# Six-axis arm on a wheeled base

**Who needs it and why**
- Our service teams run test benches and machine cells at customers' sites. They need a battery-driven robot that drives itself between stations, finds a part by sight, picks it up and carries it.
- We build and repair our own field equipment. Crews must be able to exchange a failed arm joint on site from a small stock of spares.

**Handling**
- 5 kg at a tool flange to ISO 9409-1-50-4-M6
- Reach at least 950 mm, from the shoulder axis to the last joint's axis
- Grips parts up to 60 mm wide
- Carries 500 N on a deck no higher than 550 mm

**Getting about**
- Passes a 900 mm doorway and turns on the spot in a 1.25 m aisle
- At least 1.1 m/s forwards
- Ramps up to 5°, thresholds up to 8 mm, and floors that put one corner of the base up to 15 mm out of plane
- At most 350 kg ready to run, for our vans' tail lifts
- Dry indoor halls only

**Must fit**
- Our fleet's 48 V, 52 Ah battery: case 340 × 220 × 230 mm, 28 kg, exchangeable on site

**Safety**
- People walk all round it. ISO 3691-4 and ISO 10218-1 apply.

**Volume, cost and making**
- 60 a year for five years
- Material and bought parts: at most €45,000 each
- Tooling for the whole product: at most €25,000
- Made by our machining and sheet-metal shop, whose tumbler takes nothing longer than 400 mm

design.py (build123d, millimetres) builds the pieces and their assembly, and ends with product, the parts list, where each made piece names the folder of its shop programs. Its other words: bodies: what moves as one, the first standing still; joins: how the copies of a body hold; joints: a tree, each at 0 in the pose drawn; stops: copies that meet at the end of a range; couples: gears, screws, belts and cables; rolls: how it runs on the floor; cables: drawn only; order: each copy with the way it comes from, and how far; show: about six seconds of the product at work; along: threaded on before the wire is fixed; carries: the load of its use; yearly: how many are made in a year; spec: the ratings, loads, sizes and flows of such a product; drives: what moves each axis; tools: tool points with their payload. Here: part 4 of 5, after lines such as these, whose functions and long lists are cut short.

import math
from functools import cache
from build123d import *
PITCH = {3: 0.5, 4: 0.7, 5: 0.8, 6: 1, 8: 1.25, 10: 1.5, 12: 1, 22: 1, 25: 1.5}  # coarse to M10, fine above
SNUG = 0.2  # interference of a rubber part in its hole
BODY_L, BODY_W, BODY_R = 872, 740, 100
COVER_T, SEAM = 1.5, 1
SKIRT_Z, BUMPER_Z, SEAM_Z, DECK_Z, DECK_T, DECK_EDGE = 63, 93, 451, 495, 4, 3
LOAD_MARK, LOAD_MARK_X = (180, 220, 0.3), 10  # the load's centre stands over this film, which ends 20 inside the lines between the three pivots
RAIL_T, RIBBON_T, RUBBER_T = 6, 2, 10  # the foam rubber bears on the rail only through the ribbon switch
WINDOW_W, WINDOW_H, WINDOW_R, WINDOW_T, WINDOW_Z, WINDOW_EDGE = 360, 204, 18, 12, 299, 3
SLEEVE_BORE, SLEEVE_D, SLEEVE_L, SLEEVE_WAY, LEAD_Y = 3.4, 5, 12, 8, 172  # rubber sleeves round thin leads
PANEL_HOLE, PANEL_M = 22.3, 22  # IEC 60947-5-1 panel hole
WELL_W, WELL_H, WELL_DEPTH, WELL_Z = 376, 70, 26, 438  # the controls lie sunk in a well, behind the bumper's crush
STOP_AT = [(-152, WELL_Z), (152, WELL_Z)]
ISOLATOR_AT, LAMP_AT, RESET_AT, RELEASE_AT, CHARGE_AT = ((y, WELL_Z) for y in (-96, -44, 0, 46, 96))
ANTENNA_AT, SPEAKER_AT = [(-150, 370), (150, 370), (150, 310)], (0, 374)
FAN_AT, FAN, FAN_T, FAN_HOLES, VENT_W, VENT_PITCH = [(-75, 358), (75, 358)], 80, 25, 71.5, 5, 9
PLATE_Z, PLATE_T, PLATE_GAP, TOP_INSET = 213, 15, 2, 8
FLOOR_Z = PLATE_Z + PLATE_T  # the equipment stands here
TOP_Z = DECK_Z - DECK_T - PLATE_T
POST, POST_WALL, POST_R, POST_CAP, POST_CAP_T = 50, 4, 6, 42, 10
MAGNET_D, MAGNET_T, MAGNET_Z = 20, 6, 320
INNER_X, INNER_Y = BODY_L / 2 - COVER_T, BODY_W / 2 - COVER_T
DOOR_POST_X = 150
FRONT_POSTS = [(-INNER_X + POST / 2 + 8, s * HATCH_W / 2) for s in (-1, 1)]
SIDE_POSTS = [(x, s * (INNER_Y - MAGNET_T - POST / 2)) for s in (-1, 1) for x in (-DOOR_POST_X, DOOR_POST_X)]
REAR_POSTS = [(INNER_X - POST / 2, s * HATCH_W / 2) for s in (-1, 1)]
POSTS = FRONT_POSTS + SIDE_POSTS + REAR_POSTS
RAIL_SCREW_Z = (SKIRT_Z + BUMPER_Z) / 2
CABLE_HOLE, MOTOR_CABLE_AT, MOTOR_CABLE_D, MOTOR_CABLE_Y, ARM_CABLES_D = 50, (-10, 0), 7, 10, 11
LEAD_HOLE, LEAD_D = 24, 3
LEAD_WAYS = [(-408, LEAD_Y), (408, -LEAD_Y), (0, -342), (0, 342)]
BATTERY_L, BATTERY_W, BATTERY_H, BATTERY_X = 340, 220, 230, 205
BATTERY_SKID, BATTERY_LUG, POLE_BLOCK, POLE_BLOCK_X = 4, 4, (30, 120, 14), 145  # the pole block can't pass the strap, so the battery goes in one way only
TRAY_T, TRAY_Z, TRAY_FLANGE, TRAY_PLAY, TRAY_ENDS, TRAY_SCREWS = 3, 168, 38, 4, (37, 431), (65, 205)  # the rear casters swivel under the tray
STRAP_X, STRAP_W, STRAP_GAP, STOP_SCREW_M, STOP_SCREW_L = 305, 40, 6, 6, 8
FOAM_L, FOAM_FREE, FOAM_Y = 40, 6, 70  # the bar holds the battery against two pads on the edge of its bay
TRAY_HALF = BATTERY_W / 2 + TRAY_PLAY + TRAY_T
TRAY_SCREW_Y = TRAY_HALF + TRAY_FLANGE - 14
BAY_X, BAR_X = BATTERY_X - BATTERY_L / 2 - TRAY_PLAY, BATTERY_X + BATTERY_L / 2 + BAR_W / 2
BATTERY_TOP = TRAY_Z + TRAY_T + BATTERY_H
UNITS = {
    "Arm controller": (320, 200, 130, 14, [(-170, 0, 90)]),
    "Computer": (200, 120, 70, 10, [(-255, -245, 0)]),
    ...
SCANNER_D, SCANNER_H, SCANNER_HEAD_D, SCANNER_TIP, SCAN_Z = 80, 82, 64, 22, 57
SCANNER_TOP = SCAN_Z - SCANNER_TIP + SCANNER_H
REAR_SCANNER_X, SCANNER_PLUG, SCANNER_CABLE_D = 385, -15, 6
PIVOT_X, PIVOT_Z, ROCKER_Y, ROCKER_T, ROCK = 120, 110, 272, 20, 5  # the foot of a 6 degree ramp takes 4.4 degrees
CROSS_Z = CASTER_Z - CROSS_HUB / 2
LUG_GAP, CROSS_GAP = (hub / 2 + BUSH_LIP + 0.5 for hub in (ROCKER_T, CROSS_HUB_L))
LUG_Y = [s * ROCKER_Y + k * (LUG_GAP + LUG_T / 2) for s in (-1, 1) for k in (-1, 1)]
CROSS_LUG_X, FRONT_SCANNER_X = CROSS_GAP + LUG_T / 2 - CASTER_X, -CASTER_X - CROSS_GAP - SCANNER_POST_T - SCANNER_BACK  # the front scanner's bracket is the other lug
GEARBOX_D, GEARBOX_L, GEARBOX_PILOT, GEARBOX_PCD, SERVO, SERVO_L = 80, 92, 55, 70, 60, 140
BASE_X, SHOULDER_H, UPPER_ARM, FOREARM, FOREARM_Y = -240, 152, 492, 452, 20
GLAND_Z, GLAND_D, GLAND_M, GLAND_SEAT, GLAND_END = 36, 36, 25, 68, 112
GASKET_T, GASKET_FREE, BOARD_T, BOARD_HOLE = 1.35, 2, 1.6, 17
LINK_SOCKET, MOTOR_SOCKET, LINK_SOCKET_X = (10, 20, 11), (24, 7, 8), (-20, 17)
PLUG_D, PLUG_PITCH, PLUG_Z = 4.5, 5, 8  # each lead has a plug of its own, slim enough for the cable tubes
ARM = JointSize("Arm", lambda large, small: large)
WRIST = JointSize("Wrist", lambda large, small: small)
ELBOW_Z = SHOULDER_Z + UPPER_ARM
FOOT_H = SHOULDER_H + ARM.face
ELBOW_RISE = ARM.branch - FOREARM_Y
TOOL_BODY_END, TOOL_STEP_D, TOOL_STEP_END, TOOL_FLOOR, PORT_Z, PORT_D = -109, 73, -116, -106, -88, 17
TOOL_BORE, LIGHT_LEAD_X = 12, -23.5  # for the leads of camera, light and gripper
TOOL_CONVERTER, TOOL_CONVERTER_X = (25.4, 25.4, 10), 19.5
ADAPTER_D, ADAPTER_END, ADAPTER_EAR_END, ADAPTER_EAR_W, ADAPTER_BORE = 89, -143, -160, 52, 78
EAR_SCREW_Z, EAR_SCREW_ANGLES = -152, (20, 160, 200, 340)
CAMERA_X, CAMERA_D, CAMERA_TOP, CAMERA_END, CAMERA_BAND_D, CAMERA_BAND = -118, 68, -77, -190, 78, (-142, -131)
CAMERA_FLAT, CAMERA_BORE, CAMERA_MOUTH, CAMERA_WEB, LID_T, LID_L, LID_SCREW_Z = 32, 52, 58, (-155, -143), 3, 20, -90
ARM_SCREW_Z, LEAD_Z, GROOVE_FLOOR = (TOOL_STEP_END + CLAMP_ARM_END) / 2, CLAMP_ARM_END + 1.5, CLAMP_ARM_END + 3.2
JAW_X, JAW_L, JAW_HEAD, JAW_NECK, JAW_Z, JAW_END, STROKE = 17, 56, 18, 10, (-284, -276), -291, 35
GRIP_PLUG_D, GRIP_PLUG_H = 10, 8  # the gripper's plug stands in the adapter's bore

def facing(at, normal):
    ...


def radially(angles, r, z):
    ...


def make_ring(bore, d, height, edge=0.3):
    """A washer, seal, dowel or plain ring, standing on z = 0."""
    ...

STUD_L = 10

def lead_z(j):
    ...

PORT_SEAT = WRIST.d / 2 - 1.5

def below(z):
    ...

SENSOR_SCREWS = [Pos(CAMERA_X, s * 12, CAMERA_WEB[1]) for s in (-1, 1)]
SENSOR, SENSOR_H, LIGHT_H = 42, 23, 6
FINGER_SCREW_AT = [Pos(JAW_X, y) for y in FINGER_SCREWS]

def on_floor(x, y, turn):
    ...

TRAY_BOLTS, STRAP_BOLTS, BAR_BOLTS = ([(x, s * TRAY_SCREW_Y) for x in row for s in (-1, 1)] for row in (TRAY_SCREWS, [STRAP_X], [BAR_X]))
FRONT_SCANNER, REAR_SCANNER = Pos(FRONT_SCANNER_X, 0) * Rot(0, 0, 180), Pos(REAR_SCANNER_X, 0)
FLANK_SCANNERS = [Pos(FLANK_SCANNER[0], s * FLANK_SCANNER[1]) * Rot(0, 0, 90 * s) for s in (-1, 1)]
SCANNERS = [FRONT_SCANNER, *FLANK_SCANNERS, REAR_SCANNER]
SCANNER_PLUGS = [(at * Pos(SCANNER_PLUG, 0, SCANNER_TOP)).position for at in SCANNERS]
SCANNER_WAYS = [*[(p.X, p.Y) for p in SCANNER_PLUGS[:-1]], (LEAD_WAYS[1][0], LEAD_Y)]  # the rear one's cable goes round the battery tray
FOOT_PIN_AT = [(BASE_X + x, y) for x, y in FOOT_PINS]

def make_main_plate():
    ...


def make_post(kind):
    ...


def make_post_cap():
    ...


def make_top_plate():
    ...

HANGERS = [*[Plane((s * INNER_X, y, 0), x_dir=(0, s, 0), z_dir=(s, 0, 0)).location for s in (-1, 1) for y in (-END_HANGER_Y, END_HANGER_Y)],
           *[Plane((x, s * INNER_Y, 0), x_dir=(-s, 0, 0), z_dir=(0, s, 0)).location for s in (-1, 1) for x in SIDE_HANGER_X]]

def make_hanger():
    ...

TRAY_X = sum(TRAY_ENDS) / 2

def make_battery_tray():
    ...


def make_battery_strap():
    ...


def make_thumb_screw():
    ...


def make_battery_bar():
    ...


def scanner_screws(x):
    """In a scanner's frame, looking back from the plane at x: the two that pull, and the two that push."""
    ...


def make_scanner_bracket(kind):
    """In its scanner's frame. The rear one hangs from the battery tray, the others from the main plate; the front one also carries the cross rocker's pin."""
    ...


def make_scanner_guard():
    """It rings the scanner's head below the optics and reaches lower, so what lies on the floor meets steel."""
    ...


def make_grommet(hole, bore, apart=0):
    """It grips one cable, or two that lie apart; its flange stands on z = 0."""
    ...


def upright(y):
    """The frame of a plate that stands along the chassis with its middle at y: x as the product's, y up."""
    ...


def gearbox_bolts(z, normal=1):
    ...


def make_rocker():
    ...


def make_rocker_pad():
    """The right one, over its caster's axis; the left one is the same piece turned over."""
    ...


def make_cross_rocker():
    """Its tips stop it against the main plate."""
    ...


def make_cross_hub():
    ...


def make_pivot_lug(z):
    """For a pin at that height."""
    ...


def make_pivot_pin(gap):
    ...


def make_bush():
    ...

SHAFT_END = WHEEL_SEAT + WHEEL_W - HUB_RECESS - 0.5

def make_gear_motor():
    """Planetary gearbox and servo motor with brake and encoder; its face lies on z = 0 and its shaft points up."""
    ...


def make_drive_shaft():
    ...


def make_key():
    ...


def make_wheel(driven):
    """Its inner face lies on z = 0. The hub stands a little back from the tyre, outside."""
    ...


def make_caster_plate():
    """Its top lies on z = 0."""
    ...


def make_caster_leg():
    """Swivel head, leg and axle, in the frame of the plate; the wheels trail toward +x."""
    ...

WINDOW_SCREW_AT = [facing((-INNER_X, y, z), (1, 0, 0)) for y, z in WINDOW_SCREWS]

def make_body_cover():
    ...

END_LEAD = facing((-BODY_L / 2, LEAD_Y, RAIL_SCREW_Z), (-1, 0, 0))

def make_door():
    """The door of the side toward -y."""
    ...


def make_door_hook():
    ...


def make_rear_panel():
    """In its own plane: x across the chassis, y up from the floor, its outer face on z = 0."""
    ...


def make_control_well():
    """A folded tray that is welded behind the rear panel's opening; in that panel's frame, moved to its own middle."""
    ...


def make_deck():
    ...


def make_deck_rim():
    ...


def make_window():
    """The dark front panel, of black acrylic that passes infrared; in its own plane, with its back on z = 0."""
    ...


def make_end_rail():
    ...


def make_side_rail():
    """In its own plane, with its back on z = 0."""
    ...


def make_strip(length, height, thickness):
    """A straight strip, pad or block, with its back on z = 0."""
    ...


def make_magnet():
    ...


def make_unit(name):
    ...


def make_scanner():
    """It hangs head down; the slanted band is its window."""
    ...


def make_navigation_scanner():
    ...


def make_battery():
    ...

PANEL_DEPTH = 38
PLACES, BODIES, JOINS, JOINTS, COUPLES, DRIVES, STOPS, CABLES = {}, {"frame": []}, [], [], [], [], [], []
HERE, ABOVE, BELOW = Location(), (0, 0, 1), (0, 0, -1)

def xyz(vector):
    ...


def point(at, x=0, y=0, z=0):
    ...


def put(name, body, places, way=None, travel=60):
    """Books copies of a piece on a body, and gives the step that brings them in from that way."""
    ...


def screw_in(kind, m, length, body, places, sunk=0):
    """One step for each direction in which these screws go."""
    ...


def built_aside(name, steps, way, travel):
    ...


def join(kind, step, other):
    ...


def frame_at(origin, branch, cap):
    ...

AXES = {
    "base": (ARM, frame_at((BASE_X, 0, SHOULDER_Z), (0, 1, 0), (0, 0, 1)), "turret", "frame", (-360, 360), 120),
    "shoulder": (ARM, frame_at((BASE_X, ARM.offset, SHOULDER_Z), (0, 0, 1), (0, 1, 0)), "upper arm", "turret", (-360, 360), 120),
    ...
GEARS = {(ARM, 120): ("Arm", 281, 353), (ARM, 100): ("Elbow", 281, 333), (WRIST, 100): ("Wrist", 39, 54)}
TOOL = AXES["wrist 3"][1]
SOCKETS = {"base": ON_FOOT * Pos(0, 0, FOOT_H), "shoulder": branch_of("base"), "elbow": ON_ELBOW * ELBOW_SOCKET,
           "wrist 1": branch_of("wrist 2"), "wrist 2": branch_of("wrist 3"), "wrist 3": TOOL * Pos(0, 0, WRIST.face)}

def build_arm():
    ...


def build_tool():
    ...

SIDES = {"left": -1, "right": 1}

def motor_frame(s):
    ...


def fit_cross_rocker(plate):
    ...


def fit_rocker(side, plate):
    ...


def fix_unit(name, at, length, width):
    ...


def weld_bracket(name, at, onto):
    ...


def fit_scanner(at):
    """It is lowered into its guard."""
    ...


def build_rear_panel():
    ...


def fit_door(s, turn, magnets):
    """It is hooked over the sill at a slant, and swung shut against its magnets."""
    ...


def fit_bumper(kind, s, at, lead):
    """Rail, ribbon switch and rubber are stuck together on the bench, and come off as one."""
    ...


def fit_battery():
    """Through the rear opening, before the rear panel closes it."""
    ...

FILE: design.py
def build_chassis():
    plate = put("Main plate", "frame", HERE)
    steps = [plate]
    for kind, spots in (("Front", FRONT_POSTS), ("Side", SIDE_POSTS), ("Rear", REAR_POSTS)):
        for x, y in spots:
            post = join("weld", put(f"{kind} post", "frame", on_floor(x, y, math.copysign(90, y) * (kind == "Side")), ABOVE, 20), plate)
            steps += [post, join("weld", put("Post cap", "frame", Pos(x, y, TOP_Z - POST_CAP_T), ABOVE, 20), post)]
    lugs = [Pos(PIVOT_X, 0, PIVOT_Z) * upright(y) for y in LUG_Y]
    cross_lug, tray = frame_at((CROSS_LUG_X, 0, CROSS_Z), (0, 1, 0), (1, 0, 0)), put("Battery tray", "frame", Pos(TRAY_X, 0))
    steps += [join("weld", put(name, "frame", places, BELOW, 20), plate) for name, places in (("Pivot lug", lugs), ("Cross lug", cross_lug), ("Hanger", HANGERS))]
    steps += [
        *weld_bracket("Front scanner bracket", FRONT_SCANNER, plate), *[step for at in FLANK_SCANNERS for step in weld_bracket("Scanner bracket", at, plate)],
        *built_aside("battery tray", [tray, *weld_bracket("Rear scanner bracket", REAR_SCANNER, tray)], ABOVE, 200),
        *screw_in("Cap", 8, 16, "frame", [Pos(x, y, FLOOR_Z + TRAY_T) for x, y in TRAY_BOLTS]),
        put("Battery strap", "frame", Pos(STRAP_X, 0), ABOVE, 30), *screw_in("Cap", 8, 20, "frame", [Pos(x, y, FLOOR_Z + 2 * TRAY_T) for x, y in STRAP_BOLTS]),
        join("glue", put("Battery pad", "frame", [frame_at((BAY_X, s * FOAM_Y, PLATE_Z + PLATE_T / 2), (0, 1, 0), (1, 0, 0)) for s in (-1, 1)], ABOVE, 20), plate),
        join("press", put("Motor cable grommet", "frame", Pos(*MOTOR_CABLE_AT, FLOOR_Z), ABOVE, 20), plate),
        *[join("press", put(name, "frame", [Pos(x, y, FLOOR_Z) for x, y in ways], ABOVE, 20), plate) for name, ways in (("Lead grommet", LEAD_WAYS), ("Scanner cable grommet", SCANNER_WAYS))],
        *[step for name, (length, width, _, _, places) in UNITS.items() for at in places for step in fix_unit(name, at, length, width)],
        *[step for at in SCANNERS for step in fit_scanner(at)],
    ]
    magnets = {}
    for s in (-1, 1):
        seats = [facing((x, s * (INNER_Y - MAGNET_T), MAGNET_Z), (0, s, 0)) for x in (-DOOR_POST_X, DOOR_POST_X)]
        magnets[s] = put("Door magnet", "frame", seats, (0, s, 0), 10)
        steps += [magnets[s], *screw_in("Countersunk", 4, 12, "frame", [at * Pos(0, 0, MAGNET_T) for at in seats])]
    top, deck = put("Top plate", "frame", HERE), put("Deck", "frame", HERE)
    steps += [
        *built_aside("cover", [
            put("Body cover", "frame", HERE), put("Front window", "frame", frame_at((-BODY_L / 2, 0, WINDOW_Z), (0, -1, 0), (-1, 0, 0)), (-1, 0, 0), 20),
            *screw_in("Button", 3, 8, "frame", WINDOW_SCREW_AT)], ABOVE, 430),
        *built_aside("top plate", [top, join("press", put("Arm cable grommet", "frame", Pos(BASE_X, 0) * below(TOP_Z), BELOW, 20), top)], ABOVE, 30),
        *screw_in("Countersunk", 10, 25, "frame", [Pos(x, y, TOP_Z + PLATE_T) for x, y in POSTS]),
        join("press", put("Dowel pin 8x30", "frame", [Pos(x, y, TOP_Z + 3) for x, y in FOOT_PIN_AT], ABOVE, 20), top),
        # the arm's foot clamps the deck at the front, and two screws hold its rim at the rear
        *built_aside("deck", [
            deck, join("weld", put("Deck rim", "frame", HERE, BELOW, 20), deck),
            join("glue", put("Load mark", "frame", Pos(LOAD_MARK_X, 0, DECK_Z), ABOVE, 20), deck)], ABOVE, 60),
    ]
    turns = {-1: HERE, 1: Rot(0, 0, 180)}
    for s, turn in turns.items():
        flank = frame_at((0, s * BODY_W / 2, RAIL_SCREW_Z), (-s, 0, 0), (0, s, 0))
        steps += [*fit_bumper("End", s, turn, turn * END_LEAD), *fit_bumper("Side", s, flank, flank)]
    steps += fit_cross_rocker(plate)
    for side, s in SIDES.items():
        steps += [*fit_rocker(side, plate), *fit_door(s, turns[s], magnets[s])]
    return [*steps, *fit_battery(), *build_rear_panel()]


ORDER = [*build_chassis(), *build_arm(), *build_tool()]


# ================================================================ cables
# 48 V, 100 A: battery (52 Ah, with its own protection) - 100 A fuse - isolator - contactors 1 and 2 in series - branch fuse block -
#   both wheel drivers (30 A fuses; 10 A, 28 A peak each) and the arm controller (30 A fuse; 10 A, 25 A peak). The minus returns to a
#   bar on the fuse holder; the charge socket lands there too, behind a 20 A fuse. No mains enters the robot.
# 24 V, 10 A, from a converter on a 10 A branch fuse ahead of the contactors: safety controller, computer, scanners, radio stop receiver,
#   door switches, contactor coils, wheel brakes, lamp, fans.
# 12 V, 5 A, from the second converter on a 3 A branch fuse: navigation controller, which drives the speaker and, by one cable with
#   its network, the navigation scanner.
# Wheel motors with safety encoder and brake: each on its wheel driver by one hybrid cable; the drivers are on the navigation controller's
#   CAN. A safety lead from each driver brings the safety controller its wheel's speed, and takes back torque-off and the brake's 24 V.
# Arm motors (phases 25 A peak in J1 to J3, 9 A in the wrist), brakes and both encoders: on the joint's own drive board, which keeps the
#   count of whole turns in a memory that needs no power. Three loose, twistable leads run from board to board through the cable tubes,
#   with a loop of slack at each joint: plus, minus and the bus cable. Plus and minus are 2.5 mm2 as far as J4, and 1.5 mm2 (20 A; the
#   wrist draws 11) behind the 15 A fuse at each wrist board's inlet. The bus cable holds CAN, terminated in the arm controller and in the
#   gripper, and a 24 V rescue line on a 3 A output of the safety controller.
# 24 V, 2 A, from the converter in the tool flange: gripper, tool port, ring light.
# Camera: power and pictures on one coaxial lead from the computer; it is drawn without its coupler under each cap
# Safety scanners: each by one cable (24 V, two channels, network) on the safety controller, which picks their fields by the wheels' speeds.
#   The fields close all round the bumper, and a body in one slows and halts all axes under power. They go on only if it is seen to leave
#   by the field's outer edge; if it vanishes anywhere else, a restart interlock holds them until the reset button is pressed.
#   The robot reverses and turns at 0.3 m/s at most. On and near a mapped ramp it runs at 0.5 m/s, with a field that ends short of the
#   slope; steps in its floor are 10 at most. Only for the last 100 of docking, at 0.05 m/s, is a field muted and the bumper the guard.
# Drive lock: the arm controller's safety module tells the safety controller, by the lead between them, when the arm is folded over the deck.
#   Only then do the wheel drivers get torque. The module also watches the arm joints' limits, and cuts the arm's drives at them.
# Stop buttons, the operator's radio stop, ribbon switches and door switches: two channels each into the safety controller. It has the drives
#   brake, then takes the torque off both wheel drivers, cuts their brakes' supply and drops both contactors; the arm controller's chopper
#   empties the arm's bus, so that its brakes fall in too. The reset button closes the contactors again.
# Charge interlock: the charger's plug bridges two pairs of pilot contacts in the socket, one for each channel of the safety controller. While
#   either pair is bridged, the contactors stay open and the wheel brakes on, so the robot can't drive off on its cord.
# Brake releases, all hold-to-run and live only with the contactors open: the button at the rear gives 24 V to the wheel brakes alone, so
#   the robot rolls while the arm stays held. The rescue line is live too, but reaches a drive board only through a transistor that the button in that
#   joint's cap turns on: the one joint then opens its brake and shorts its phases, while the other hand bears the link. Let go, and the brake falls in.
BUS_D, COAX_D, BRANCH_LANE, COAX_LANE = 3, 1.8, 3.2, 6.3


def cable(d, finish, corners):
    """A cable through (body, point) corners, each rounded to 3.4 diameters."""
    spots = [Vector(p) for _, p in corners]
    ways = [(b - a).normalized() for a, b in zip(spots, spots[1:])]
    through = [[corners[0][0], xyz(spots[0]), xyz(ways[0])]]
    for (body, _), at, before, after in zip(corners[1:], spots[1:], ways, ways[1:]):
        reach = 3.4 * d * math.tan(math.radians(before.get_angle(after)) / 2)
        through += [[body, xyz(at - before * reach), xyz(before)], [body, xyz(at + after * reach), xyz(after)]] if reach > 0.5 else [[body, xyz(at), xyz(after)]]
    CABLES.append({"d": d, "finish": finish + " rubber", "through": through + [[corners[-1][0], xyz(spots[-1]), xyz(ways[-1])]]})


def slack(name, lane):
    """The loop in which a lead lies just beyond a joint's output flange: it winds and unwinds there as the joint turns. Lane 2 is the coaxial lead's."""
    j, _, _, output = AXES[name][:4]
    r, side = j.slack_r - 5 * (abs(lane) == 1), 1 if lane in (0, 1) else -1
    x, y = j.coax_x * (lane == 2), lane * j.lane * (lane != 2)
    corners = [(x, y), (r, y), (r, y + side * r), (-r, y + side * r), (-r, y)]
    depths = [7.5 + (j.branch - j.d / 2 - 10) * k / 4 for k in range(5)]
    return [(output, point(SOCKETS[name], u, -v, -s)) for (u, v), s in zip(corners, depths)]


def past_the_slack(name, lane, depth):
    """From the end of that loop back to the joint's axis, and on along it."""
    loop = slack(name, lane)
    start, end = (SOCKETS[name].inverse() * Pos(loop[k][1]) for k in (0, -1))
    return [*loop, *[(loop[0][0], point(SOCKETS[name], start.position.X, start.position.Y, z)) for z in (end.position.Z, -depth)]]


def leg(name, way, lane):
    """From a joint's board down its cable tube, out of its branch into a link, or into its branch's pocket; in one of three lanes."""
    j, at, case, output = AXES[name][:4]
    z, (tube_plug, branch_plug) = j.board + BOARD_T + PLUG_Z, (x + LINK_SOCKET[0] / 2 for x in LINK_SOCKET_X)
    if way == "tube":
        return [(case, point(at, tube_plug, lane * PLUG_PITCH, z)), (case, point(at, 0, lane * j.lane, z)), (output, point(at, 0, lane * j.lane, j.face + 6))]
    return [(case, point(at, branch_plug, lane * PLUG_PITCH, z)), *down_the_branch(name, way, lane * BRANCH_LANE, z)]


def down_the_branch(name, way, y, z):
    j, at, case = AXES[name][:3]
    lower = ((j.cable_r, j.shelf + 8), (j.branch - 6, 0)) if way == "branch" else ((j.cable_r, j.shelf + 22), (j.d / 2 + 2.5, j.shelf + 4))
    return [(case, point(at, x, y, h)) for x, h in ((j.cable_r, z), *lower)]


def coax_through(name, way):
    """Up a joint's cable tube, over its board and down its branch."""
    j, at, case, output = AXES[name][:4]
    z = j.board + BOARD_T + LINK_SOCKET[2] + 2
    return [(output, point(at, j.coax_x, 0, j.face + 6)), (case, point(at, j.coax_x, 0, z)), *down_the_branch(name, way, -COAX_LANE, z)]


def terminal(name, along, copy=0):
    return point(on_floor(*UNITS[name][4][copy]), along, 0, UNITS[name][2])


def overhead(d, finish, a, b, level):
    cable(d, finish, [("frame", p) for p in (a, (a.X, a.Y, level), (b.X, b.Y, level), b)])


def from_panel(d, finish, at, b, depth=PANEL_DEPTH):
    """A lead that starts behind the battery first runs across, round it."""
    y, z = at
    depth += WELL_DEPTH * (z == WELL_Z)
    x = BODY_L / 2 - max(depth, PANEL_DEPTH) - 5 * d
    across = [(x, TRAY_SCREW_Y, z)] * (z < BATTERY_TOP and abs(y) < TRAY_HALF)
    cable(d, finish, [("frame", p) for p in ((BODY_L / 2 - depth, y, z), (x, y, z), *across, (b.X, b.Y, z), b)])


def up_to_the_foot(source, riser):
    below_foot = riser[0][1]
    return [("frame", source), ("frame", source + Vector(0, 0, 35)), ("frame", (below_foot.X, below_foot.Y, TOP_Z - 30)), *riser]


def in_tool(*corners):
    return [("tool", point(TOOL, *p)) for p in corners]


def wire_arm():
    x, top, light = TOOL_CONVERTER_X, TOOL_FLOOR + TOOL_CONVERTER[2], CAMERA_X + LIGHT_LEAD_X
    plug = ADAPTER_END + GRIP_PLUG_H
    for lane, finish in ((1, "red"), (0, "green"), (-1, "black")):
        thick, thin = (j.core_d if lane else BUS_D for j in (ARM, WRIST))
        cable(thick, finish, up_to_the_foot(terminal("Arm controller", 20 * lane), (leg("base", "tube", lane) + past_the_slack("base", lane, FOOT_H))[::-1]))
        cable(thick, finish, leg("shoulder", "tube", lane) + slack("shoulder", lane) + leg("base", "pocket", lane)[::-1])
        cable(thick, finish, leg("shoulder", "branch", lane) + leg("elbow", "branch", lane)[::-1])
        cable(thick, finish, leg("elbow", "tube", lane) + past_the_slack("elbow", lane, ELBOW_RISE) + leg("wrist 1", "branch", lane)[::-1])
        cable(thin, finish, leg("wrist 1", "tube", lane) + slack("wrist 1", lane) + leg("wrist 2", "pocket", lane)[::-1])
        cable(thin, finish, leg("wrist 2", "tube", lane) + slack("wrist 2", lane) + leg("wrist 3", "pocket", lane)[::-1])
        last = leg("wrist 3", "tube", lane) + slack("wrist 3", lane)
        u, v, end = (x + 6, 6 * lane, top) if lane else (0, -3, plug)
        cable(thin, finish, last + in_tool((u, v, last[-1][1].Z - ELBOW_Z), (u, v, end)))
    cable(COAX_D, "grey", [
        *up_to_the_foot(terminal("Computer", 10), past_the_slack("base", 2, FOOT_H)[::-1]), *coax_through("base", "pocket"),
        *slack("shoulder", 2)[::-1], *coax_through("shoulder", "branch"), *coax_through("elbow", "branch")[::-1], *past_the_slack("elbow", 2, ELBOW_RISE),
        *coax_through("wrist 1", "branch")[::-1], *slack("wrist 1", 2), *coax_through("wrist 2", "pocket")[::-1], *slack("wrist 2", 2),
        *coax_through("wrist 3", "pocket")[::-1], *past_the_slack("wrist 3", 2, WRIST.face - LEAD_Z), *in_tool((CAMERA_X, -0.7, LEAD_Z), (CAMERA_X, -0.7, CAMERA_WEB[0]))])
    cable(2, "black", in_tool((x - 4, 8, top), (x - 4, 8, top + 9), (0, 3.5, top + 9), (0, 3.5, plug)))
    cable(1.5, "black", in_tool((x - 4, -8, top), (x - 4, -8, PORT_Z), (-15, -8, PORT_Z), (9 - PORT_SEAT, 0, PORT_Z)))
    cable(1.2, "black", in_tool(*[(u, 0.8, z) for u, z in ((x - 8, top), (x - 8, top + 5), (-4, top + 5), (-4, LEAD_Z), (light, LEAD_Z), (light, CAMERA_END + LIGHT_H))]))
    for j, at, case, *_ in AXES.values():
        socket = j.board - MOTOR_SOCKET[2]
        coil, brake = j.stator_d / 2 - j.stator_rim, math.sqrt((j.brake_d / 2) ** 2 - 8**2)
        cable(j.phases_d, "blue", [(case, point(at, 0, -r, z)) for r, z in ((coil, lead_z(j)), (j.lead_r, lead_z(j)), (j.lead_r, socket))])
        cable(1.2, "black", [(case, point(at, 8, -r, z)) for r, z in ((brake, j.brake + 3), (j.lead_r, j.brake + 3), (j.lead_r, socket))])


def wire_chassis():
    pole = [Vector(BATTERY_X + POLE_BLOCK_X, y, BATTERY_TOP + POLE_BLOCK[2]) for y in (-40, 40)]
    fuse, branch, safety, navigation = (lambda u, name=name: terminal(name, u) for name in ("Fuse holder", "Branch fuse block", "Safety controller", "Navigation controller"))
    overhead(8, "red", pole[0], fuse(30), 446)
    overhead(8, "black", pole[1], fuse(-10), 458)
    from_panel(8, "red", (ISOLATOR_AT[0] - 5, ISOLATOR_AT[1]), fuse(18))
    from_panel(8, "red", (ISOLATOR_AT[0] + 5, ISOLATOR_AT[1]), terminal("Contactor", 18))
    from_panel(6, "orange", CHARGE_AT, fuse(5))
    from_panel(3, "yellow", (CHARGE_AT[0], WELL_Z + 6), safety(6), PANEL_DEPTH + WELL_DEPTH)
    overhead(8, "red", terminal("Contactor", -18), terminal("Contactor", 18, 1), 330)
    overhead(8, "red", terminal("Contactor", -18, 1), branch(-35), 340)
    overhead(8, "red", terminal("Contactor", 8), branch(35), 330)
    for k, (name, along, copy) in enumerate((("Arm controller", -140, 0), ("Wheel driver", -40, 0), ("Wheel driver", -40, 1))):
        overhead(6, "red", branch(-22 + 10 * k), terminal(name, along, copy), 403 + 7 * k)
        overhead(6, "black", fuse(-32 + 7 * k), terminal(name, along + 12, copy), 412 + 7 * k)
        overhead(3, "green", navigation(-60 + 12 * k), terminal(name, along + 30, copy), 432 + 4 * k)
    for k, name in enumerate(("Converter 24 V", "Converter 12 V")):
        overhead(4, "red", branch(12 + 10 * k), terminal(name, 50), 420 - 48 * k)
        overhead(4, "black", fuse(-20 + 4 * k), terminal(name, 40), 426 - 44 * k)
    overhead(4, "grey", terminal("Converter 24 V", -50), safety(-44), 345)
    overhead(4, "grey", terminal("Converter 24 V", -40), terminal("Computer", 80), 446)
    overhead(4, "grey", terminal("Converter 12 V", -50), navigation(70), 451)
    overhead(4, "green", terminal("Computer", -60), navigation(-72), 456)
    overhead(4, "green", terminal("Computer", 40), terminal("Arm controller", -70), 380)
    overhead(3, "yellow", safety(44), terminal("Arm controller", 140), 380)
    for k in range(2):
        overhead(3, "yellow", safety(-36 + 6 * k), terminal("Contactor", -8 + 12 * k, k), 460 + 4 * k)
        overhead(5, "yellow", safety(-24 + 6 * k), terminal("Wheel driver", 44, k), 352 + 6 * k)
        overhead(3, "yellow", terminal("Door switch", 0, k), safety(41 - 6 * k), 410 - 44 * k)
        from_panel(4, "yellow", STOP_AT[k], safety(-10 + 6 * k))
        from_panel(2, "grey", FAN_AT[k], terminal("Converter 24 V", 10 + 8 * k), FAN_T + COVER_T)
    for at, end in zip(ANTENNA_AT, (terminal("Computer", 60), navigation(50), terminal("Radio stop receiver", -10))):
        from_panel(3, "black", at, end)
    for plug, way, along in zip(SCANNER_PLUGS, SCANNER_WAYS, (-48, -42, -14, 48)):
        end, low = safety(along), (SCANNER_TOP + TRAY_Z) / 2
        round_the_tray = [(plug.X, plug.Y, low), (*way, low)] * (way != (plug.X, plug.Y))
        cable(SCANNER_CABLE_D, "yellow", [("frame", p) for p in (plug, *round_the_tray, (*way, 392), (end.X, end.Y, 392), end)])
    _, width, _, _, (place,) = UNITS["Navigation scanner"]
    start, end = point(on_floor(*place), 18, -width / 2, 20), navigation(-45)
    cable(4, "green", [("frame", p) for p in (start, start + Vector(40, 0, 0), start + Vector(40, 0, 60), (end.X, end.Y, start.Z + 60), end)])
    overhead(4, "green", safety(28), navigation(20), 364)
    overhead(4, "yellow", terminal("Radio stop receiver", -35), safety(20), 372)
    from_panel(3, "yellow", RELEASE_AT, safety(14))
    from_panel(3, "grey", LAMP_AT, safety(2))
    from_panel(3, "yellow", RESET_AT, safety(38))
    from_panel(3, "grey", SPEAKER_AT, navigation(60))
    for k, (x, y) in enumerate(LEAD_WAYS):
        start = (math.copysign(BODY_L / 2 + RAIL_T, x), y) if x else (x, math.copysign(BODY_W / 2 + RAIL_T, y))
        end, level = safety(10 + 7 * k), 469 if x > 0 else 423
        cable(LEAD_D, "yellow", [("frame", p) for p in ((*start, RAIL_SCREW_Z), (x, y, RAIL_SCREW_Z), (x, y, level), (end.X, end.Y, level), end)])
    for copy, (side, s) in enumerate(SIDES.items()):
        start, plug = terminal("Wheel driver", 30, copy), point(motor_frame(s), 0, SERVO / 2 + 12, 20 - GEARBOX_L - SERVO_L)
        x, y, level = MOTOR_CABLE_AT[0], s * MOTOR_CABLE_Y, start.Z + 35
        cable(MOTOR_CABLE_D, "orange", [*[("frame", p) for p in (start, (start.X, start.Y, level), (x, y, level), (x, y, PLATE_Z - 20))], (f"{side} rocker", plug + Vector(0, 0, 30)), (f"{side} rocker", plug)])


wire_arm()
wire_chassis()


# ================================================================ pieces
SILVER, BLACK, PALE, FRAME, TYRE = "#c4c3c1 paint", "#333331 paint", "#c9c8c6 paint", "#3c4046 paint", "#505050 rubber"
GEAR_MOTOR = "servo gear motor 48 V 400 W with 20 to 1 planetary gearbox, safety encoder and spring brake"
CASTER = "twin-wheel swivel castor 150 x 36, trail 40, plate 130 x 56, 400 kg"
GRIPPER = f"parallel servo gripper with 24 V 23 W motor, rack and pinion, holding brake, plug and CAN terminator, 140 N, stroke {2 * STROKE}"
GEAR_SET = {name: f"strain wave reducer, cup component set {'32, high-torque series' if j is ARM else 17}, {ratio} to 1, {average} N m average, bore {j.journal}" for (j, ratio), (name, average, _) in GEARS.items()}
MOTOR = {ARM: "frameless servo motor kit 85 x 26, bore 51, 48 V, 2.9 N m, 3000 rpm", WRIST: "frameless servo motor kit 50 x 14, bore 26, 48 V, 0.42 N m, 3000 rpm"}
CROSSED = {ARM: "cross-roller ring bearing 80 x 120 x 16, static load 42 kN", WRIST: "cross-roller ring bearing 40 x 65 x 10, static load 10 kN"}
BRAKE = {ARM: "flat spring-applied brake 3 N m, 24 V 8 W, bore 25, 76 x 16", WRIST: "flat spring-applied brake 0.5 N m, 24 V 5 W, bore 17, 52 x 10.5"}


def made(name, material, finish):
    return {"folder": name.lower().replace(" ", "_"), "material": material, "finish": finish}


def bought(name, material, finish, grams, threads=()):
    return {"bought": name, "material": material, "finish": finish, "grams": grams, **({"threads": list(threads)} if threads else {})}


def thread(m, at, depth, male=False):
    return {"male": male, "d": m, "pitch": PITCH[m], "from": xyz(at.position), "to": xyz(point(at, z=-depth))}


def standoff_threads(j, length, stud):
    return [thread(j.post_m, HERE, stud, True), thread(j.post_m, Pos(0, 0, length), 8)]


PANEL_THREAD = [thread(PANEL_M, HERE, PANEL_DEPTH, True)]
PIECES = {
    "Main plate": made("Main plate", "mild steel S235", FRAME),
    "Front post": made("Front post", "mild steel S235", FRAME),
    "Side post": made("Side post", "mild steel S235", FRAME),
    "Rear post": made("Rear post", "mild steel S235", FRAME),
    "Post cap": made("Post cap", "mild steel S235", FRAME),
    "Pivot lug": made("Pivot lug", "mild steel S235", FRAME),
    "Cross lug": made("Cross lug", "mild steel S235", FRAME),
    "Hanger": made("Hanger", "mild steel S235", FRAME),
    "Top plate": made("Top plate", "mild steel S235", FRAME),
    "Rocker": made("Rocker", "mild steel S235", FRAME),
    "Rocker pad": made("Rocker pad", "structural steel S355", FRAME),
    "Pivot pin": made("Pivot pin", "steel C45", "blackened steel"),
    "Cross rocker": made("Cross rocker", "structural steel S355", FRAME),
    "Cross hub": made("Cross hub", "mild steel S235", FRAME),
    "Cross pin": made("Cross pin", "steel C45", "blackened steel"),
    "Pivot bush": bought("flanged bronze bush 20 x 23 x 10.5", "phosphor bronze", "bronze", 12),
    "End washer": bought("shaft end washer 9 x 32 x 3", "mild steel S235", "zinc steel", 17),
    "Gear motor": bought(GEAR_MOTOR, "steel and aluminium", "black paint", 4600, [thread(6, at, 12) for at in gearbox_bolts(0)]),
    "Gear motor shaft": bought(GEAR_MOTOR, "alloy steel", "bright steel", 300, [thread(8, Pos(0, 0, SHAFT_END), 19)]),
    "Key": bought("parallel key DIN 6885 B 6 x 6 x 18", "steel C45", "bright steel", 5),
    "Drive wheel": bought("drive wheel 150 x 36, polyurethane on cast iron, bore 20 with keyway, 400 kg", "polyurethane on cast iron", TYRE, 2400),
    "Caster plate": bought(CASTER, "steel", "zinc steel", 650),
    "Caster leg": bought(CASTER, "steel", "zinc steel", 2000),
    "Caster wheel": bought(CASTER, "polyurethane on aluminium", TYRE, 1100),
    "Battery tray": made("Battery tray", "mild steel S235", FRAME),
    "Battery strap": made("Battery strap", "mild steel S235", FRAME),
    "Battery bar": made("Battery bar", "mild steel S235", FRAME),
    "Battery stop screw": bought("knurled thumb screw DIN 464 M6 x 8", "steel", "zinc steel", 27, [thread(STOP_SCREW_M, HERE, STOP_SCREW_L, True)]),
    "Scanner bracket": made("Scanner bracket", "mild steel S235", FRAME),
    "Front scanner bracket": made("Front scanner bracket", "mild steel S235", FRAME),
    "Rear scanner bracket": made("Rear scanner bracket", "mild steel S235", FRAME),
    "Scanner guard": made("Scanner guard", "mild steel S235", FRAME),
    "Battery pad": bought("self-adhesive cellular rubber pad 40 x 15 x 6", "foam", "black rubber", 1),
    "Motor cable grommet": bought("slit cable grommet for a 50 hole, two cables of 7", "rubber EPDM", "black rubber", 40),
    "Arm cable grommet": bought("slit cable grommet for a 50 hole, bore 11", "rubber EPDM", "black rubber", 40),
    "Lead grommet": bought("slit cable grommet for a 24 hole, one cable of 3", "rubber EPDM", "black rubber", 10),
    "Scanner cable grommet": bought("slit cable grommet for a 24 hole, one cable of 6", "rubber EPDM", "black rubber", 10),
    "Lead sleeve": bought("slit rubber cable sleeve 3.4 x 5.2 x 12", "rubber CR", "black rubber", 0.2),
    "Battery": bought("lithium iron phosphate battery 48 V 52 Ah with protection board, thermistor, 100 A output, skids, handle and side grips", "steel case, lithium cells", "blue paint", 28000),
    "Arm controller": bought("arm controller 48 V DC 30 A with precharge, brake chopper, safety module and CAN terminator", "aluminium case", "dark grey paint", 7000),
    "Computer": bought("passively cooled industrial computer 24 V 60 W with wireless card and coaxial camera input", "aluminium case", "black paint", 2200),
    "Navigation controller": bought("navigation controller 12 V 15 W with inertial sensor and CAN", "aluminium case", "silver paint", 750),
    "Safety controller": bought("two-channel safety controller 24 V 8 W with speed monitor, scanner network and brake outputs", "PBT case", "yellow plastic", 600),
    "Wheel driver": bought("servo driver 48 V 15 A, 30 A peak, with safe torque off, separate brake supply and CAN", "aluminium case", "black paint", 700),
    "Converter 24 V": bought("DC converter 48 V to 24 V, 240 W", "aluminium case", "aluminium", 750),
    "Converter 12 V": bought("DC converter 48 V to 12 V, 60 W", "aluminium case", "aluminium", 480),
    "Contactor": bought("DC contactor 48 V 100 A, coil 24 V, with mirror contact", "PBT case", "black plastic", 400),
    "Fuse holder": bought("fuse holder with 100 A fuse, 20 A charge fuse and minus bar", "PBT case", "black plastic", 180),
    "Branch fuse block": bought("fuse block 58 V with two feeds: 3 x 30 A on one, 10 A and 3 A on the other", "PBT case", "black plastic", 160),
    "Radio stop receiver": bought("receiver for a hand-held radio emergency stop, two channels, 24 V 3 W", "PBT case", "yellow plastic", 300),
    "Door switch": bought("inductive safety switch 24 V, two channels, 8 mm range", "PBT case", "yellow plastic", 60),
    "Laser scanner": bought("safety laser scanner 24 V 4 W, 275 degrees", "aluminium case", "black paint", 670, [thread(5, at, 11) for at in scanner_screws(-SCANNER_D / 2)[0]]),
    "Navigation scanner": bought("navigation laser scanner 12 V 4 W, 850 nm, 25 m, with last-echo filter for use behind a window", "aluminium case", "black paint", 250),
    "Door magnet": bought("countersunk pot magnet 20 x 6, 90 N", "neodymium in a steel pot", "nickel", 13),
    "Body cover": made("Body cover", "steel DC01", PALE),
    "Door": made("Door", "steel DC01", PALE),
    "Door hook": made("Door hook", "steel DC01", PALE),
    "Rear panel": made("Rear panel", "steel DC01", PALE),
    "Control well": made("Control well", "steel DC01", PALE),
    "Front window": made("Front window", "acrylic", "#2b2b2b plastic"),
    "Deck": made("Deck", "aluminium 5052-H32", "#e2e1df paint"),
    "Deck rim": made("Deck rim", "aluminium 5052-H32", PALE),
    "Load mark": bought("self-adhesive marking film 180 x 220 x 0.3, printed: load centre here, 500 N at most", "PVC", "yellow plastic", 16),
    "End rail": made("End rail", "mild steel S235", "#555555 paint"),
    "Side rail": made("Side rail", "mild steel S235", "#555555 paint"),
    "End bumper": made("End bumper", "foam", "#555555 rubber"),
    "Side bumper": made("Side bumper", "foam", "#555555 rubber"),
    "End ribbon switch": bought("pressure-sensitive ribbon switch 1010 x 30 x 2, 24 V, four-wire, self-adhesive", "PVC", "#555555 plastic", 80),
    "Side ribbon switch": bought("pressure-sensitive ribbon switch 536 x 30 x 2, 24 V, four-wire, self-adhesive", "PVC", "#555555 plastic", 42),
    "Stop button": bought("emergency stop button 22 mm, 40 mm head, twist release, 2 NC, 24 V", "PA6 V0", "red plastic", 60, PANEL_THREAD),
    "Antenna": bought("flat wireless puck antenna, M22 stud", "PA6 V0", "black plastic", 50, PANEL_THREAD),
    "Isolator": bought("battery isolator switch 48 V 100 A, 22 mm", "PA6 V0", "red plastic", 110, PANEL_THREAD),
    "Charge socket": bought("charge socket 60 V 20 A, two poles and four pilot contacts, 22 mm, with cap", "PA6 V0", "black plastic", 50, PANEL_THREAD),
    "Status lamp": bought("LED status lamp 24 V 0.5 W, 22 mm", "PA6 V0", "green plastic", 25, PANEL_THREAD),
    "Reset button": bought("push button 22 mm, 1 NO, 24 V", "PA6 V0", "blue plastic", 30, PANEL_THREAD),
    "Brake release button": bought("push button 22 mm, 1 NO, 24 V, spring return", "PA6 V0", "white plastic", 35, PANEL_THREAD),
    "Speaker": bought("voice speaker 12 V 3 W, 22 mm mount", "PA6 V0", "black plastic", 45, PANEL_THREAD),
    "Panel nut": bought("panel nut M22 x 1", "brass", "nickel", 9, [thread(PANEL_M, Pos(0, 0, 5), 5)]),
    "Fan": bought("fan 80 x 25, 24 V 2 W, with finger guard and M4 inserts", "PBT", "black plastic", 80, [thread(4, at, 12) for at in GridLocations(FAN_HOLES, FAN_HOLES, 2, 2).locations]),
    "Dowel pin 8x30": {"bought": "ISO2338 8x30"},
    "Dowel pin 6x20": {"bought": "ISO2338 6x20"},
    "Dowel pin 4x16": {"bought": "ISO2338 4x16"},
    "Dowel pin 4x12": {"bought": "ISO2338 4x12"},
    "Dowel pin 4x8": {"bought": "ISO2338 4x8"},
    "Foot": made("Foot", "aluminium 6061-T6", BLACK),
    "Foot gland": bought("cable gland M25 x 1.5, long body, with blanking plug", "PA6", "#333331 plastic", 55, [thread(GLAND_M, HERE, 9, True)]),
    "Arm housing": made("Arm housing", "aluminium A356", SILVER),
    "Arm cap": made("Arm cap", "PC-ABS", "#333331 plastic"),
    "Arm cap gasket": made("Arm cap gasket", "foam", "#333331 rubber"),
    "Arm seam band": made("Arm seam band", "rubber EPDM", "#333331 rubber"),
    "Arm clamp ring": made("Arm clamp ring", "aluminium 6061-T6", "aluminium"),
    "Arm hub": made("Arm hub", "steel C45", "bright steel"),
    "Arm output flange": made("Arm output flange", "aluminium 7075-T6", "aluminium"),
    "Arm cable tube": made("Arm cable tube", "steel C45", "bright steel"),
    "Arm tail bush": bought("oil-impregnated sintered bronze bush 14 x 20 x 10", "sintered bronze", "bronze", 11),
    "Arm cable liner": bought("flanged plastic bush 12 x 14 x 4 with a rounded mouth", "PTFE", "white plastic", 0.4),
    "Arm rotor shaft": made("Arm rotor shaft", "steel C45", "bright steel"),
    "Arm motor casing": made("Arm motor casing", "aluminium 6061-T6", "aluminium"),
    "Arm bearing plate": made("Arm bearing plate", "aluminium 6061-T6", "aluminium"),
    "Arm O-ring": {"bought": "ORING 80x2", "material": "rubber NBR", "finish": "black rubber"},
    "Arm drive board": made("Arm drive board", "FR4", "green plastic"),
    "Arm circular spline": bought(GEAR_SET["Arm"], "cast iron", "grey steel", 445),
    "Arm flexspline": bought(GEAR_SET["Arm"], "alloy steel", "bright steel", 178),
    "Arm wave generator": bought(GEAR_SET["Arm"], "bearing steel", "bright steel", 267),
    "Elbow circular spline": bought(GEAR_SET["Elbow"], "cast iron", "grey steel", 445),
    "Elbow flexspline": bought(GEAR_SET["Elbow"], "alloy steel", "bright steel", 178),
    "Elbow wave generator": bought(GEAR_SET["Elbow"], "bearing steel", "bright steel", 267),
    "Arm V-ring": bought("V-ring seal for a 14 shaft, 5.5 high", "rubber NBR", "black rubber", 1),
    "Arm circlip": bought("shaft circlip DIN 471 25 x 1.2, groove 23.9 x 1.3", "spring steel", "blackened spring steel", 1.838),
    "Arm bearing shim": bought("bearing shim 33 x 36.8 x 0.3", "spring steel", "bright steel", 0.5),
    "Arm crossed roller inner ring": bought(CROSSED[ARM], "bearing steel", "bright steel", 350),
    "Arm crossed roller outer ring": bought(CROSSED[ARM], "bearing steel", "grey steel", 370),
    "Arm lip seal": bought("rotary lip seal 90 x 102 x 4", "rubber NBR", "brown rubber", 11),
    "Arm motor stator": bought(MOTOR[ARM], "laminated silicon steel", "steel", 330),
    "Arm motor windings": bought(MOTOR[ARM], "copper, potted", "copper", 185),
    "Arm motor rotor": bought(MOTOR[ARM], "steel ring with neodymium magnets", "nickel", 185),
    "Arm rotor bearing inner ring": {"bought": "BEARING 6805"},
    "Arm rotor bearing outer ring": {"bought": "BEARING 6805"},
    "Arm brake body": bought(BRAKE[ARM], "steel, copper coil", "blackened steel", 330),
    "Arm brake disc": bought(BRAKE[ARM], "steel with friction lining", "grey steel", 44),
    "Arm motor encoder ring": bought("axial magnetic encoder ring 44 with hub, bore 25, absolute 17 bit", "steel with magnetic track", "black plastic", 70),
    "Arm output encoder ring": bought("axial magnetic encoder ring 30 with hub, bore 14, absolute 19 bit", "steel with magnetic track", "black plastic", 17),
    "Arm motor ring shim": bought("shim ring 21 x 25 x 0.5", "spring steel", "bright steel", 0.6),
    "Arm output ring shim": bought("shim ring 12 x 14 x 0.5", "spring steel", "bright steel", 0.2),
    "Arm release switch": bought("surface-mount push button 6 x 6 x 19, momentary, 12 V 50 mA", "PA6 V0", "black plastic", 0.6),
    "Arm release boot": bought("flush push-button boot for a 7 hole in a 2.5 wall", "rubber CR", "#333331 rubber", 0.1),
    "Arm board standoff": bought("hexagon standoff M4 x 75, male and female", "steel", "nickel", 25, standoff_threads(ARM, ARM.post_l, STUD_L)),
    "Arm cap standoff": bought("hexagon standoff M4 x 10, male and female", "steel", "nickel", 3, standoff_threads(ARM, ARM.cap_post_l, 8)),
    "Wrist housing": made("Wrist housing", "aluminium A356", SILVER),
    "Wrist cap": made("Wrist cap", "PC-ABS", "#333331 plastic"),
    "Wrist cap gasket": made("Wrist cap gasket", "foam", "#333331 rubber"),
    "Wrist seam band": made("Wrist seam band", "rubber EPDM", "#333331 rubber"),
    "Wrist clamp ring": made("Wrist clamp ring", "aluminium 6061-T6", "aluminium"),
    "Wrist hub": made("Wrist hub", "steel C45", "bright steel"),
    "Wrist output flange": made("Wrist output flange", "aluminium 7075-T6", "aluminium"),
    "Wrist cable tube": made("Wrist cable tube", "steel C45", "bright steel"),
    "Wrist tail bush": bought("oil-impregnated sintered bronze bush 10 x 13 x 8", "sintered bronze", "bronze", 3),
    "Wrist cable liner": bought("flanged plastic bush 8 x 10 x 4 with a rounded mouth", "PTFE", "white plastic", 0.4),
    "Wrist rotor shaft": made("Wrist rotor shaft", "steel C45", "bright steel"),
    "Wrist motor casing": made("Wrist motor casing", "aluminium 6061-T6", "aluminium"),
    "Wrist bearing plate": made("Wrist bearing plate", "aluminium 6061-T6", "aluminium"),

    "Wrist O-ring": {"bought": "ORING 42x1.5", "material": "rubber NBR", "finish": "black rubber"},
    "Wrist drive board": made("Wrist drive board", "FR4", "green plastic"),
    "Wrist circular spline": bought(GEAR_SET["Wrist"], "cast iron", "grey steel", 65),
    "Wrist flexspline": bought(GEAR_SET["Wrist"], "alloy steel", "bright steel", 34),
    "Wrist wave generator": bought(GEAR_SET["Wrist"], "bearing steel", "bright steel", 51),
    "Wrist V-ring": bought("V-ring seal for a 10 shaft, 4.5 high", "rubber NBR", "black rubber", 0.3),
    "Wrist circlip": bought("shaft circlip DIN 471 17 x 1, groove 16.2 x 1.1", "spring steel", "blackened spring steel", 0.833),
    "Wrist bearing shim": bought("bearing shim 23 x 25.8 x 0.3", "spring steel", "bright steel", 0.3),
    "Wrist crossed roller inner ring": bought(CROSSED[WRIST], "bearing steel", "bright steel", 75),
    "Wrist crossed roller outer ring": bought(CROSSED[WRIST], "bearing steel", "grey steel", 85),
    "Wrist lip seal": bought("rotary lip seal 48 x 56 x 4", "rubber NBR", "brown rubber", 4),
    "Wrist motor stator": bought(MOTOR[WRIST], "laminated silicon steel", "steel", 70),
    "Wrist motor windings": bought(MOTOR[WRIST], "copper, potted", "copper", 42),
    "Wrist motor rotor": bought(MOTOR[WRIST], "steel ring with neodymium magnets", "nickel", 38),
    "Wrist rotor bearing inner ring": {"bought": "BEARING 6803"},
    "Wrist rotor bearing outer ring": {"bought": "BEARING 6803"},
    "Wrist brake body": bought(BRAKE[WRIST], "steel, copper coil", "blackened steel", 90),
    "Wrist brake disc": bought(BRAKE[WRIST], "steel with friction lining", "grey steel", 14),
    "Wrist motor encoder ring": bought("axial magnetic encoder ring 44 with hub, bore 17, absolute 17 bit", "steel with magnetic track", "black plastic", 32),
    "Wrist output encoder ring": bought("axial magnetic encoder ring 30 with hub, bore 10, absolute 19 bit", "steel with magnetic track", "black plastic", 17),
    "Wrist motor ring shim": bought("shim ring 14 x 17 x 0.5", "spring steel", "bright steel", 0.3),
    "Wrist output ring shim": bought("shim ring 8 x 10 x 0.5", "spring steel", "bright steel", 0.1),
    "Wrist release switch": bought("surface-mount push button 6 x 6 x 17, momentary, 12 V 50 mA", "PA6 V0", "black plastic", 0.6),
    "Wrist release boot": bought("flush push-button boot for a 7 hole in a 2 wall", "rubber CR", "#333331 rubber", 0.1),
    "Wrist board standoff": bought("hexagon standoff M3 x 45, male and female", "steel", "nickel", 9, standoff_threads(WRIST, WRIST.post_l, STUD_L)),
    "Wrist cap standoff": bought("hexagon standoff M3 x 10, male and female", "steel", "nickel", 2, standoff_threads(WRIST, WRIST.cap_post_l, 8)),
    "Read head": bought("magnetic encoder read head chip 3.3 V, QFN 5 x 5 x 0.9", "epoxy", "black plastic", 0.2),
    "Link socket": bought("surface-mount board connector with three keyed, latching plugs of 4.5: 2 x 40 A and 4 bus contacts", "PA6 V0", "yellow plastic", 5),
    "Motor socket": bought("board connector with keyed plug, 3 x 40 A and 2 brake contacts", "PA6 V0", "yellow plastic", 5),
    "Collar": made("Collar", "aluminium 6061-T6", BLACK),
    "Upper arm tube": made("Upper arm tube", "aluminium 6061-T6", SILVER),
    "Elbow": made("Elbow", "aluminium A356", SILVER),
    "Forearm tube": made("Forearm tube", "aluminium 6061-T6", SILVER),
    "Forearm seam band": made("Forearm seam band", "rubber EPDM", "#333331 rubber"),
    "Tube end": made("Tube end", "aluminium 6061-T6", "aluminium"),
    "Tool flange": made("Tool flange", "aluminium 6061-T6", BLACK),
    "Tool port": bought("panel socket M12, 8 poles, 24 V 1 A, with cap", "brass, PA6", "black plastic", 14, [thread(12, HERE, 9, True)]),
    "Tool converter": bought("potted DC converter 48 V to 24 V, 50 W, 25.4 x 25.4 x 10", "copper case", "black paint", 18),
    "Camera collar": made("Camera collar", "aluminium 6061-T6", "#222222 paint"),
    "Camera bracket": made("Camera bracket", "aluminium 6061-T6", "#222222 paint"),
    "Camera housing": made("Camera housing", "aluminium 6061-T6", "#222222 paint"),
    "Camera lid": made("Camera lid", "aluminium 6061-T6", "#222222 paint"),
    "Depth camera": bought("depth camera 1280 x 720, 87 x 58 degrees, 12 V 2 W, power and data on one coaxial lead with MMCX plugs", "aluminium case", "silver paint", 60, [thread(3, Pos(0, at.position.Y), 6) for at in SENSOR_SCREWS]),
    "Ring light": bought("LED ring light 58 x 44, 24 V 2 W", "aluminium, diffuser", "#8a6a30 plastic", 15),
    "Gripper adapter": made("Gripper adapter", "aluminium 6061-T6", "#7c7c7c paint"),
    "Gripper body": bought(GRIPPER, "aluminium case", "#dcdcde paint", 950, [thread(4, at, 9) for at in radially(EAR_SCREW_ANGLES, ADAPTER_BORE / 2, EAR_SCREW_Z)]),
    "Gripper guide": bought(GRIPPER, "hard anodised aluminium", "#cfd8dc paint", 280),
    "Gripper jaw": bought(GRIPPER, "hardened steel", "#d0d0d0 paint", 80, [thread(4, at * below(JAW_END), 9) for at in FINGER_SCREW_AT]),
    "Gripper pinion": bought(GRIPPER, "hardened steel", "bright steel", 14),
    "Gripper lead": bought(GRIPPER, "PUR", "black rubber", 3),
    "Finger": made("Finger", "aluminium 6061-T6", "#d4d4d4 paint"),
    "Finger pad": made("Finger pad", "rubber NBR", "#d4d4d4 rubber"),
    "Button screw M3x8": {"bought": "ISO7380 M3x8", "finish": "blackened steel"},
    "Button screw M4x10": {"bought": "ISO7380 M4x10", "finish": "blackened steel"},
    "Cap screw M3x10": {"bought": "ISO4762 M3x10", "finish": "blackened steel"},
    "Cap screw M3x12": {"bought": "ISO4762 M3x12", "finish": "blackened steel"},
    "Cap screw M3x14": {"bought": "ISO4762 M3x14", "finish": "blackened steel"},
    "Cap screw M3x16": {"bought": "ISO4762 M3x16", "finish": "blackened steel"},
    "Cap screw M3x20": {"bought": "ISO4762 M3x20", "finish": "blackened steel"},
    "Cap screw M4x10": {"bought": "ISO4762 M4x10", "finish": "blackened steel"},
    "Cap screw M4x20": {"bought": "ISO4762 M4x20", "finish": "blackened steel"},
    "Cap screw M5x12": {"bought": "ISO4762 M5x12", "finish": "blackened steel"},
    "Cap screw M5x20": {"bought": "ISO4762 M5x20", "finish": "blackened steel"},
    "Cap screw M5x25": {"bought": "ISO4762 M5x25", "finish": "blackened steel"},
    "Cap screw M6x20": {"bought": "ISO4762 M6x20", "finish": "blackened steel"},
    "Cap screw M6x25": {"bought": "ISO4762 M6x25", "finish": "blackened steel"},
    "Cap screw M6x30": {"bought": "ISO4762 M6x30", "finish": "blackened steel"},
    "Cap screw M8x16": {"bought": "ISO4762 M8x16", "finish": "blackened steel"},
    "Cap screw M8x20": {"bought": "ISO4762 M8x20", "finish": "blackened steel"},
    "Cap screw M8x25": {"bought": "ISO4762 M8x25", "finish": "blackened steel"},
    "Cap screw M10x35": {"bought": "ISO4762 M10x35", "finish": "blackened steel"},
    "Countersunk screw M3x10": {"bought": "ISO10642 M3x10", "finish": "blackened steel"},
    "Countersunk screw M3x12": {"bought": "ISO10642 M3x12", "finish": "blackened steel"},
    "Countersunk screw M4x12": {"bought": "ISO10642 M4x12", "finish": "blackened steel"},
    "Countersunk screw M4x16": {"bought": "ISO10642 M4x16", "finish": "blackened steel"},
    "Countersunk screw M10x25": {"bought": "ISO10642 M10x25", "finish": "blackened steel"},
    "Set screw M5x16": {"bought": "ISO4026 M5x16", "finish": "blackened steel"},
}

if __name__ == "__main__":
    assembly = Compound(children=[
        *[at * make_main_plate() for at in PLACES["Main plate"]],  # Main plate
        *[at * make_post("front") for at in PLACES["Front post"]],  # Front post
        *[at * make_post("side") for at in PLACES["Side post"]],  # Side post
        *[at * make_post("rear") for at in PLACES["Rear post"]],  # Rear post
        *[at * make_post_cap() for at in PLACES["Post cap"]],  # Post cap
        *[at * make_pivot_lug(PIVOT_Z) for at in PLACES["Pivot lug"]],  # Pivot lug
        *[at * make_pivot_lug(CROSS_Z) for at in PLACES["Cross lug"]],  # Cross lug
        *[at * make_hanger() for at in PLACES["Hanger"]],  # Hanger
        *[at * make_top_plate() for at in PLACES["Top plate"]],  # Top plate
        *[at * make_rocker() for at in PLACES["Rocker"]],  # Rocker
        *[at * make_rocker_pad() for at in PLACES["Rocker pad"]],  # Rocker pad
        *[at * make_pivot_pin(LUG_GAP) for at in PLACES["Pivot pin"]],  # Pivot pin
        *[at * make_cross_rocker() for at in PLACES["Cross rocker"]],  # Cross rocker
        *[at * make_cross_hub() for at in PLACES["Cross hub"]],  # Cross hub
        *[at * make_pivot_pin(CROSS_GAP) for at in PLACES["Cross pin"]],  # Cross pin
        *[at * make_bush() for at in PLACES["Pivot bush"]],  # Pivot bush
        *[at * make_ring(9, 32, 3) for at in PLACES["End washer"]],  # End washer
        *[at * make_gear_motor() for at in PLACES["Gear motor"]],  # Gear motor
        *[at * make_drive_shaft() for at in PLACES["Gear motor shaft"]],  # Gear motor shaft
        *[at * make_key() for at in PLACES["Key"]],  # Key
        *[at * make_wheel(True) for at in PLACES["Drive wheel"]],  # Drive wheel
        *[at * make_caster_plate() for at in PLACES["Caster plate"]],  # Caster plate
        *[at * make_caster_leg() for at in PLACES["Caster leg"]],  # Caster leg
        *[at * make_wheel(False) for at in PLACES["Caster wheel"]],  # Caster wheel
        *[at * make_battery_tray() for at in PLACES["Battery tray"]],  # Battery tray
        *[at * make_battery_strap() for at in PLACES["Battery strap"]],  # Battery strap
        *[at * make_battery_bar() for at in PLACES["Battery bar"]],  # Battery bar
        *[at * make_thumb_screw() for at in PLACES["Battery stop screw"]],  # Battery stop screw
        *[at * make_scanner_bracket("flank") for at in PLACES["Scanner bracket"]],  # Scanner bracket
        *[at * make_scanner_bracket("front") for at in PLACES["Front scanner bracket"]],  # Front scanner bracket
        *[at * make_scanner_bracket("rear") for at in PLACES["Rear scanner bracket"]],  # Rear scanner bracket
        *[at * make_scanner_guard() for at in PLACES["Scanner guard"]],  # Scanner guard
        *[at * make_strip(FOAM_L, PLATE_T, FOAM_FREE) for at in PLACES["Battery pad"]],  # Battery pad
        *[at * make_grommet(CABLE_HOLE, MOTOR_CABLE_D, 2 * MOTOR_CABLE_Y) for at in PLACES["Motor cable grommet"]],  # Motor cable grommet
        *[at * make_grommet(CABLE_HOLE, ARM_CABLES_D) for at in PLACES["Arm cable grommet"]],  # Arm cable grommet
        *[at * make_grommet(LEAD_HOLE, LEAD_D) for at in PLACES["Lead grommet"]],  # Lead grommet
        *[at * make_grommet(LEAD_HOLE, SCANNER_CABLE_D) for at in PLACES["Scanner cable grommet"]],  # Scanner cable grommet
        *[at * make_ring(SLEEVE_BORE, SLEEVE_D + SNUG, SLEEVE_L, 0.2) for at in PLACES["Lead sleeve"]],  # Lead sleeve
        *[at * make_battery() for at in PLACES["Battery"]],  # Battery
        *[at * make_unit("Arm controller") for at in PLACES["Arm controller"]],  # Arm controller
        *[at * make_unit("Computer") for at in PLACES["Computer"]],  # Computer
        *[at * make_unit("Navigation controller") for at in PLACES["Navigation controller"]],  # Navigation controller
        *[at * make_unit("Safety controller") for at in PLACES["Safety controller"]],  # Safety controller
        *[at * make_unit("Wheel driver") for at in PLACES["Wheel driver"]],  # Wheel driver
        *[at * make_unit("Converter 24 V") for at in PLACES["Converter 24 V"]],  # Converter 24 V
        *[at * make_unit("Converter 12 V") for at in PLACES["Converter 12 V"]],  # Converter 12 V
        *[at * make_unit("Contactor") for at in PLACES["Contactor"]],  # Contactor
        *[at * make_unit("Fuse holder") for at in PLACES["Fuse holder"]],  # Fuse holder
        *[at * make_unit("Branch fuse block") for at in PLACES["Branch fuse block"]],  # Branch fuse block
        *[at * make_unit("Radio stop receiver") for at in PLACES["Radio stop receiver"]],  # Radio stop receiver
        *[at * make_unit("Door switch") for at in PLACES["Door switch"]],  # Door switch
        *[at * make_scanner() for at in PLACES["Laser scanner"]],  # Laser scanner
        *[at * make_navigation_scanner() for at in PLACES["Navigation scanner"]],  # Navigation scanner
        *[at * make_magnet() for at in PLACES["Door magnet"]],  # Door magnet
        *[at * make_body_cover() for at in PLACES["Body cover"]],  # Body cover
        *[at * make_door() for at in PLACES["Door"]],  # Door
        *[at * make_door_hook() for at in PLACES["Door hook"]],  # Door hook
        *[at * make_rear_panel() for at in PLACES["Rear panel"]],  # Rear panel
        *[at * make_control_well() for at in PLACES["Control well"]],  # Control well
        *[at * make_window() for at in PLACES["Front window"]],  # Front window
        *[at * make_deck() for at in PLACES["Deck"]],  # Deck
        *[at * make_deck_rim() for at in PLACES["Deck rim"]],  # Deck rim
        *[at * make_strip(*LOAD_MARK) for at in PLACES["Load mark"]],  # Load mark
        *[at * make_end_rail() for at in PLACES["End rail"]],  # End rail
        *[at * make_side_rail() for at in PLACES["Side rail"]],  # Side rail
